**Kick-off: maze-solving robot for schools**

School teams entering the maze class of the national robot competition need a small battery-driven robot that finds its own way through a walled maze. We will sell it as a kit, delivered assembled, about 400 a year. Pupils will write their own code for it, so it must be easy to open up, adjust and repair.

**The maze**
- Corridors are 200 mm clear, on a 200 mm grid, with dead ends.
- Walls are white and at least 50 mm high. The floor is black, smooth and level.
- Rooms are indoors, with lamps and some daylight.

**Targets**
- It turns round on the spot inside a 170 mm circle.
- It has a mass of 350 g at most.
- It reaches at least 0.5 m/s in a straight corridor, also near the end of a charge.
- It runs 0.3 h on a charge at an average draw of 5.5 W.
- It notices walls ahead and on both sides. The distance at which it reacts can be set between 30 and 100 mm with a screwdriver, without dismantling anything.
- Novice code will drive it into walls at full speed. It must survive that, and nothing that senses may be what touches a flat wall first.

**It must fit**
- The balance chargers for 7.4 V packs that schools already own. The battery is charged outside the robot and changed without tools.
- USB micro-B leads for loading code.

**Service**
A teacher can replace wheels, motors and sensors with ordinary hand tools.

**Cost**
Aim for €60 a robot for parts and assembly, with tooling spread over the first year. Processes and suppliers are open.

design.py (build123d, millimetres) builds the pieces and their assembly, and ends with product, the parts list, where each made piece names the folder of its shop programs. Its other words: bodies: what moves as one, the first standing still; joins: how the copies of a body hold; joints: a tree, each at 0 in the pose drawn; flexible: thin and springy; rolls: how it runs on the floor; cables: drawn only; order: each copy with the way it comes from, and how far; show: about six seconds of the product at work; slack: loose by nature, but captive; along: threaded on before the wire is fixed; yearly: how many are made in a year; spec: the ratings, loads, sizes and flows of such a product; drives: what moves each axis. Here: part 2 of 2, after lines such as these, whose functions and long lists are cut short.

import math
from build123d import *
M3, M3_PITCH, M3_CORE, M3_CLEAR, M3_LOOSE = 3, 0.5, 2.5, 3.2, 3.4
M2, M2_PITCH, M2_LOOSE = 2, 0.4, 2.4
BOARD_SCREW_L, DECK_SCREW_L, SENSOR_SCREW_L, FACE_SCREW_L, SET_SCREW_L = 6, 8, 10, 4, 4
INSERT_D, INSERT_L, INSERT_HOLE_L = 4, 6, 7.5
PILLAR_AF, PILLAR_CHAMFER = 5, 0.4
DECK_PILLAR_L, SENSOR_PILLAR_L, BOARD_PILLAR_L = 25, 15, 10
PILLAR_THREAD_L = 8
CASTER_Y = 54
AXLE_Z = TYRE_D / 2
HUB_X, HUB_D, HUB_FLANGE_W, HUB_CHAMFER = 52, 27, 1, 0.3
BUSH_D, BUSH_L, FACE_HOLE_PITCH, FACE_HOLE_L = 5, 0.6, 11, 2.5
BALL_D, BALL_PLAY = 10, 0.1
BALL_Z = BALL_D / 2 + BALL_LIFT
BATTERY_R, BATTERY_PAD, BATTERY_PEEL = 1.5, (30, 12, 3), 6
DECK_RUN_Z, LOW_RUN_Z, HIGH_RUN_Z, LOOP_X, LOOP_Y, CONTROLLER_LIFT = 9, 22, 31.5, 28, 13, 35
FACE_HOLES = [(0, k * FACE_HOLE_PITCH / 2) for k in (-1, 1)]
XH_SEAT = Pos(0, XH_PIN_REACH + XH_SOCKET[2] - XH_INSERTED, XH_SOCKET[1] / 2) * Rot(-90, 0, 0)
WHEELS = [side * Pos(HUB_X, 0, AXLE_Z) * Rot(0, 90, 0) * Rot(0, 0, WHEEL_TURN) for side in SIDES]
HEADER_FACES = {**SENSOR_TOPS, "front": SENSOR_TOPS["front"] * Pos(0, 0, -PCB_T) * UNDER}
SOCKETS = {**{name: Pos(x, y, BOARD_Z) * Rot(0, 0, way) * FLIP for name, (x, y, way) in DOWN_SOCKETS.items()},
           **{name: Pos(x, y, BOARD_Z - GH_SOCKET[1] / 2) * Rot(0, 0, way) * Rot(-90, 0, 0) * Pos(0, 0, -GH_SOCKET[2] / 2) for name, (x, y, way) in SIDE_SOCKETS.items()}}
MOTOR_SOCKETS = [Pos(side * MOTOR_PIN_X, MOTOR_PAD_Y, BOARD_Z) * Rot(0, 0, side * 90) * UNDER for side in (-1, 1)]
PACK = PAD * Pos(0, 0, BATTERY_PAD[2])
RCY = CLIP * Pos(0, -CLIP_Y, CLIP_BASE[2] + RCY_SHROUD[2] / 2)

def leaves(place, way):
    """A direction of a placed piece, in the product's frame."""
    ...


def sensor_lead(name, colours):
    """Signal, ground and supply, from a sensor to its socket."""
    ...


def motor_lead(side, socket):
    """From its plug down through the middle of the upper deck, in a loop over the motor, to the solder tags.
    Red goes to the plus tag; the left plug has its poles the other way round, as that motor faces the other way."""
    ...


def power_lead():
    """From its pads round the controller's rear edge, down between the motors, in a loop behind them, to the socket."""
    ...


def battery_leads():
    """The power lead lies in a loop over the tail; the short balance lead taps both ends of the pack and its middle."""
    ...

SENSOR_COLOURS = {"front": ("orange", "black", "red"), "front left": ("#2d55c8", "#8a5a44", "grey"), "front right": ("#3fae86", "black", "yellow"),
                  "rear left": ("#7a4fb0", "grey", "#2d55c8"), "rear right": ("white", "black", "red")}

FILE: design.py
def copies(piece, first, last=None):
    return [f"{piece}-{k}" for k in range(first, (last or first) + 1)]


def each(a, b, count, how):
    return [[f"{a}-{k}", f"{b}-{k}", how] for k in range(1, count + 1)]


def pins_of(sensor):
    return copies("Header pin", 3 * sensor - 2, 3 * sensor)


def inserts_of(cradle):
    return [f"Cradle insert-{cradle}", f"Cradle insert-{cradle + 2}"]


def tapped(d, pitch, *spans):
    return [{"male": False, "d": d, "pitch": pitch, "from": list(a), "to": list(b)} for a, b in spans]


def spacer(length, grams):
    spans = [(0, length)] if length <= 2 * PILLAR_THREAD_L else [(0, PILLAR_THREAD_L), (length, length - PILLAR_THREAD_L)]
    return {"bought": f"hexagon spacer M3 x {length}, female-female, {PILLAR_AF} AF", "finish": "brass", "material": "brass C360", "grams": grams,
            "threads": tapped(M3, M3_PITCH, *[((0, 0, a), (0, 0, b)) for a, b in spans])}


def run(cells, seconds):
    way = cells * MAZE_CELL
    return {"move": {"roll": way, **{f"{ball} ball.turn": math.degrees(2 * way / BALL_D) for ball in ("front", "rear")}}, "seconds": seconds}


MAZE_CELL = 200
GEARMOTOR = "DC gear motor 16GA-050, 6 V, 35:1, 400 rpm, 1.6 A stalled"
POT = "trimmer potentiometer 3362P 10k"
HEADER = "pin header 1 x 3, 2.54 mm, right angle"
DIP = "DIP switch, 3 ways, 24 V 25 mA"
SLIDE = "slide switch JS202011, two poles, 12 V 0.3 A each"
ON_BOARD = ["Bridge driver-1", "Bridge driver-2", "Mode switch-1", "Power switch-1", "Push button-1", "Push button-2", "Speed trimmer-1", "Motor fuse-1", "Motor fuse-2", "USB socket-1"]
UNDER_BOARD = copies("Upright socket", 1, 3) + copies("Side socket", 1, 2) + copies("Motor socket", 1, 2)
UNDER_PLUGS = copies("Controller plug", 1, 5) + copies("Motor plug", 1, 2)
UP, DOWN = [0, 0, 1], [0, 0, -1]
WHEEL_NAMES, OUTWARD = ["left wheel", "right wheel"], [[-1, 0, 0], [1, 0, 0]]

product = {
    "name": "Maze solving robot",
    "yearly": 400,
    "pieces": {
        "Lower deck": {"folder": "lower_deck", "material": "acrylic", "finish": "#c0101a clear plastic"},
        "Upper deck": {"folder": "upper_deck", "material": "acrylic", "finish": "#c0101a clear plastic"},
        "Hub": {"folder": "hub", "material": "aluminium 6061-T6", "finish": "aluminium"},
        "Tyre": {"folder": "tyre", "material": "silicone", "finish": "#ff7a14 rubber"},
        "Motor cradle": {"folder": "motor_cradle", "material": "PETG", "finish": "black plastic"},
        "Caster socket": {"folder": "caster_socket", "material": "PP", "finish": "#ecdfe0 plastic"},
        "Controller": {"folder": "controller", "material": "FR4", "finish": "white plastic"},
        "Sensor board": {"folder": "sensor_board", "material": "FR4", "finish": "#1c3f7a plastic"},
        "Deck pillar": spacer(DECK_PILLAR_L, 3.5),
        "Sensor pillar": spacer(SENSOR_PILLAR_L, 1.8),
        "Board pillar": spacer(BOARD_PILLAR_L, 1.2),
        "Gearmotor": {"bought": GEARMOTOR, "finish": "steel", "material": "steel", "grams": 21,
                      "threads": tapped(M2, M2_PITCH, *[((x, y, 0), (x, y, -FACE_HOLE_L)) for x, y in FACE_HOLES])},
        "Motor shaft": {"bought": GEARMOTOR, "finish": "steel", "material": "steel", "grams": 1.5},
        "Caster ball": {"bought": f"acetal ball {BALL_D} mm, ground", "finish": "white plastic", "material": "acetal (POM)", "grams": 0.7},
        "Trimmer": {"bought": POT, "finish": "#2f6fd6 plastic", "material": "PBT-GF30", "grams": 0.4},
        "Trimmer rotor": {"bought": POT, "finish": "#b8b8b0 plastic", "material": "PA6", "grams": 0.05},
        "Emitter": {"bought": "infrared LED 5 mm, 940 nm, 1.3 V 50 mA", "finish": "clear", "material": "epoxy", "grams": 0.3},
        "Receiver": {"bought": "infrared phototransistor SFH300FA, 5 mm, with daylight filter", "finish": "black plastic", "material": "epoxy", "grams": 0.3},
        "Sensor header": {"bought": HEADER, "finish": "black plastic", "material": "PBT-GF30", "grams": 0.08},
        "Header pin": {"bought": HEADER, "finish": "tin", "material": "brass C260", "grams": 0.04},
        "Sensor plug": {"bought": "crimp plug 1 x 3, 2.54 mm", "finish": "black plastic", "material": "PA6", "grams": 0.4},
        "Bridge driver": {"bought": "H-bridge chip IFX9201SG, 5 to 36 V, 6 A", "finish": "#303032 plastic", "material": "epoxy", "grams": 0.4},
        "Mode switch": {"bought": DIP, "finish": "#453b3b plastic", "material": "PBT-GF30", "grams": 0.3},
        "Mode slider": {"bought": DIP, "finish": "white plastic", "material": "PA6", "grams": 0.01},
        "Power switch": {"bought": SLIDE, "finish": "nickel", "material": "steel", "grams": 0.3},
        "Power knob": {"bought": SLIDE, "finish": "#efe9d2 plastic", "material": "PA6", "grams": 0.02},
        "Push button": {"bought": "tactile push button 3.9 x 2.9, 12 V 50 mA", "finish": "#efe9d2 plastic", "material": "PA6", "grams": 0.05},
        "Speed trimmer": {"bought": "trimmer potentiometer 3314J 10k", "finish": "#dddbcf plastic", "material": "PBT-GF30", "grams": 0.1},
        "Motor fuse": {"bought": "resettable fuse 1812, 15 V, holds 0.5 A, trips at 1 A, 1 ohm at most", "finish": "#2f7d4f plastic", "material": "epoxy", "grams": 0.05},
        "USB socket": {"bought": "USB micro-B socket, with shell legs through the board", "finish": "nickel", "material": "steel", "grams": 0.4},
        "Upright socket": {"bought": "JST GH socket BM03B-GHS-TBT", "finish": "#e8e2d0 plastic", "material": "PA6", "grams": 0.15},
        "Side socket": {"bought": "JST GH socket SM03B-GHS-TB", "finish": "#e8e2d0 plastic", "material": "PA6", "grams": 0.15},
        "Controller plug": {"bought": "JST GH plug GHR-03V-S", "finish": "white plastic", "material": "PBT-GF30", "grams": 0.1},
        "Motor socket": {"bought": "JST XH socket S2B-XH-A, 3 A", "finish": "white plastic", "material": "PA6", "grams": 0.3},
        "Motor plug": {"bought": "JST XH plug XHP-2, 3 A", "finish": "white plastic", "material": "PA6", "grams": 0.2},
        "Battery": {"bought": "LiPo battery 2S 7.4 V 300 mAh 35C, with 90 mm power lead and balance lead", "finish": "#9a9da2 plastic", "grams": 18},
        "Balance plug": {"bought": "JST XH plug XHP-3", "finish": "white plastic", "material": "PA6", "grams": 0.3},
        "Cable clip": {"bought": "self-adhesive spring clip for flat cable, 10 x 10", "finish": "black plastic", "material": "PA6", "grams": 0.3, "flexible": True},
        "Battery pad": {"bought": "self-adhesive hook-and-loop pad 30 x 12", "finish": "black fabric", "material": "fabric", "grams": 0.3},
        "Power socket": {"bought": "JST RCY connector, pin housing, 3 A", "finish": "red plastic", "material": "PA6", "grams": 0.4},
        "Battery plug": {"bought": "JST RCY connector, socket housing, 3 A", "finish": "red plastic", "material": "PA6", "grams": 0.3},
        "Deck screw": {"bought": f"ISO7045 M3x{DECK_SCREW_L}", "finish": "zinc steel"},
        "Board screw": {"bought": f"ISO7045 M3x{BOARD_SCREW_L}", "finish": "zinc steel"},
        "Sensor screw": {"bought": f"ISO7045 M3x{SENSOR_SCREW_L}", "finish": "zinc steel"},
        "Face screw": {"bought": f"ISO7045 M2x{FACE_SCREW_L}", "finish": "zinc steel"},
        "Sensor washer": {"bought": "wide washer ISO 7093, 3.2 x 9 x 0.8", "finish": "zinc steel", "material": "steel", "grams": 0.35},
        "Cradle insert": {"bought": f"INSERT M3x{INSERT_L}"},
        "Set screw": {"bought": f"ISO4026 M3x{SET_SCREW_L}"},
    },
    "bodies": {
        "chassis": ["Lower deck-1"],
        **{name: [f"{piece}-{k}" for piece in ("Motor shaft", "Hub", "Tyre", "Set screw")] for k, name in enumerate(WHEEL_NAMES, 1)},
        "front ball": ["Caster ball-1"],
        "rear ball": ["Caster ball-2"],
    },
    "joins": [
        *each("Tyre", "Hub", 2, "press"),
        *[[socket, "Lower deck-1", "snap"] for socket in copies("Caster socket", 1, 2)],
        *[[insert, f"Motor cradle-{k}", "press"] for k in (1, 2) for insert in inserts_of(k)],
        *[join for part in ("Trimmer", "Emitter", "Receiver") for join in each(part, "Sensor board", 5, "solder")],
        *[join for k in range(1, 6) for pin in pins_of(k) for join in ([pin, f"Sensor board-{k}", "solder"], [f"Sensor plug-{k}", pin, "press"])],
        *[[part, "Controller-1", "solder"] for part in ON_BOARD + UNDER_BOARD],
        *[[plug, socket, "press"] for plug, socket in zip(UNDER_PLUGS, UNDER_BOARD)],
        ["Battery pad-1", "Lower deck-1", "glue"],
        ["Battery-1", "Battery pad-1", "glue"],  # the pad is two halves, one stuck to each, which peel apart
        ["Battery plug-1", "Power socket-1", "press"],
        ["Cable clip-1", "Lower deck-1", "glue"],
        ["Power socket-1", "Cable clip-1", "clamp"],
    ],
    "joints": [
        *[{"name": name, "type": "hinge", "on": "chassis", "moves": name, "at": [way[0] * HUB_X, 0, AXLE_Z], "axis": [-1, 0, 0]} for name, way in zip(WHEEL_NAMES, OUTWARD)],
        *[{"name": name, "type": "ball", "on": "chassis", "moves": name, "at": [0, y, BALL_Z], "axis": [-1, 0, 0], "slack": True} for name, y in (("front ball", CASTER_Y), ("rear ball", -CASTER_Y))],
    ],
    "drives": [{"joint": name, "by": [f"Gearmotor-{k}", f"Motor shaft-{k}"], "rated": 0.03, "peak": 0.15, "speed": 2400, "brake": False} for k, name in enumerate(WHEEL_NAMES, 1)],
    "rolls": {"along": [0, 1, 0], "wheels": [["left wheel", "Tyre-1"], ["right wheel", "Tyre-2"]]},
    # Rails
    #   VBAT 7.4 V, 3 A with both motors stalled at 80% duty: battery, RCY plug, AWG 22 lead, pads J1, 4 A fuse F1.
    #   VM 7.4 V, 3 A of 6: from VBAT to both bridges through Q1, which guards against wrong polarity, and Q6, the main switch.
    #   +5V 0.25 A of 2 A: from VM through the converter U4 (or from the USB socket J2) to the processor, the lamps and five sensors of 34 mA.
    # Two 10k resistors halve VM for an analog input of the processor, so that the drive routine can raise the duty from 80% to 90% near 6 V.
    # Left motor, 1.6 A stalled: bridge U2 (6 A), resettable fuse F2 (holds 0.5 A, trips at 1 A), socket J3 (3 A), two AWG 24 wires.
    # Right motor: bridge U3, fuse F3, socket J4, likewise.
    # Plus is on J3.2 (OUT2) at the left and on J4.1 (OUT1) at the right, so DIR high runs both wheels forward, under the green lamps.
    # Sensors: front J5 to PD3, rear left J6 to PD1, rear right J7 to PD2, front left J8 to PF0, front right J9 to PF5; three AWG 28 wires each.
    # Stop: one pole of the slide switch holds Q6 on and the other feeds the converter, so off leaves the bridges dead, with USB plugged in too.
    # The pack has no protection board: F1 guards it against shorts, the converter stops under 6 V, and it is charged outside on a balance charger.
    # There are no brakes and no encoders.
    "cables": [
        *[one for name, colours in SENSOR_COLOURS.items() for one in sensor_lead(name, colours)],
        *[one for side, socket in zip((-1, 1), MOTOR_SOCKETS) for one in motor_lead(side, socket)],
        *power_lead(),
        *battery_leads(),
    ],
    "order": [
        {"put": ["Lower deck-1"]},
        *[step for k in (1, 2) for step in (
            {"group": f"caster {k}", "steps": [{"put": [f"Caster socket-{k}"]}, {"put": [f"Caster ball-{k}"], "from": DOWN, "travel": 15}]},
            {"put": [f"@caster {k}"], "from": DOWN, "travel": 20})],
        # Each motor has its lead and plug on before it goes in
        *[step for k, (way, inward) in enumerate(zip(OUTWARD, OUTWARD[::-1]), 1) for step in (
            {"group": f"drive {k}", "steps": [
                {"put": [f"Motor cradle-{k}"]},
                {"put": inserts_of(k), "from": DOWN, "travel": 10},
                {"put": [f"Gearmotor-{k}", f"Motor shaft-{k}"], "from": inward, "travel": 35},
                {"put": copies("Face screw", 2 * k - 1, 2 * k), "from": way, "travel": 15}]},
            {"put": [f"@drive {k}"], "from": UP, "travel": 20})],
        {"put": copies("Deck screw", 9, 12), "from": DOWN, "travel": 15},
        # A wheel goes on whole, up to the step in its bore, and its set screw is tightened through the tyre
        *[step for k, (wheel, way, inward) in enumerate(zip(WHEELS, OUTWARD, OUTWARD[::-1]), 1) for step in (
            {"group": f"wheel {k}", "steps": [
                {"put": [f"Hub-{k}"]},
                {"put": [f"Set screw-{k}"], "from": leaves(wheel, (1, 0, 0)), "travel": 20},
                {"put": [f"Tyre-{k}"], "from": inward, "travel": 30}]},
            {"put": [f"@wheel {k}"], "from": way, "travel": 30})],
        {"put": copies("Sensor washer", 1, 5), "from": UP, "travel": 30},
        {"put": copies("Deck pillar", 1, 8) + copies("Sensor pillar", 1, 5), "from": UP, "travel": 30},
        {"put": copies("Sensor washer", 6, 10), "from": DOWN, "travel": 15},
        {"put": copies("Deck screw", 1, 8) + copies("Sensor screw", 1, 5), "from": DOWN, "travel": 15},
        {"put": ["Battery pad-1", "Cable clip-1"], "from": UP, "travel": 35},
        *[step for k, face in enumerate(HEADER_FACES.values(), 1) for step in (
            {"group": f"sensor {k}", "steps": [
                {"put": [f"Sensor board-{k}"]},
                {"put": [f"Trimmer-{k}", f"Trimmer rotor-{k}", f"Emitter-{k}", f"Receiver-{k}"], "from": UP, "travel": 10},
                {"put": [f"Sensor header-{k}", *pins_of(k)], "from": leaves(face, (0, 0, 1)), "travel": 10},
                {"put": [f"Sensor plug-{k}"], "from": leaves(face, (0, -1, 0)), "travel": 10}]},
            {"put": [f"@sensor {k}"], "from": UP, "travel": 20})],
        {"put": copies("Board screw", 1, 5), "from": UP, "travel": 15},
        # The seven plugs for the controller pass through the openings of the upper deck
        {"group": "upper deck", "steps": [
            {"put": ["Upper deck-1"]},
            {"put": copies("Board pillar", 1, 4), "from": UP, "travel": 10},
            {"put": copies("Deck screw", 13, 16), "from": DOWN, "travel": 15}]},
        {"put": ["@upper deck"], "from": UP, "travel": 20},
        {"put": copies("Deck screw", 17, 24), "from": UP, "travel": 15},
        # The controller comes with its power lead, whose socket is fed down through the middle opening and out at the left flank
        {"group": "controller", "steps": [
            {"put": ["Controller-1"]},
            {"put": ON_BOARD + copies("Mode slider", 1, 3) + ["Power knob-1"], "from": UP, "travel": 10},
            {"put": UNDER_BOARD, "from": DOWN, "travel": 10},
            *[{"put": [plug], "from": leaves(place, (0, 0, 1)), "travel": 8} for plug, place in zip(UNDER_PLUGS, [*SOCKETS.values(), *(socket * XH_SEAT for socket in MOTOR_SOCKETS)])]]},
        {"put": ["@controller"], "from": UP, "travel": CONTROLLER_LIFT},
        {"put": copies("Board screw", 6, 7), "from": UP, "travel": 15},
        # The battery is changed from the right flank with both decks on; its plug is mated outside the left flank, and the pair pushed into the clip
        {"put": ["Battery-1"], "path": [[0, 0, BATTERY_PEEL], leaves(PACK, (60, 0, 0))]},
        {"put": ["Balance plug-1"], "from": [0, -1, 0], "travel": 20},
        {"group": "connector", "steps": [{"put": ["Power socket-1"]}, {"put": ["Battery plug-1"], "from": leaves(RCY, (0, -1, 0)), "travel": 10}]},
        {"put": ["@connector"], "from": leaves(RCY, (-1, 0, 0)), "travel": 30},
    ],
    "show": [{"light": True, "seconds": 0.5}, run(1, 1.5), run(2, 1.5), run(0, 2.5)],
    "spec": {"size": [148, 128, None], "grams": 320, "volts": 7.4, "watts": 5.5, "run_hours": 0.3},
}
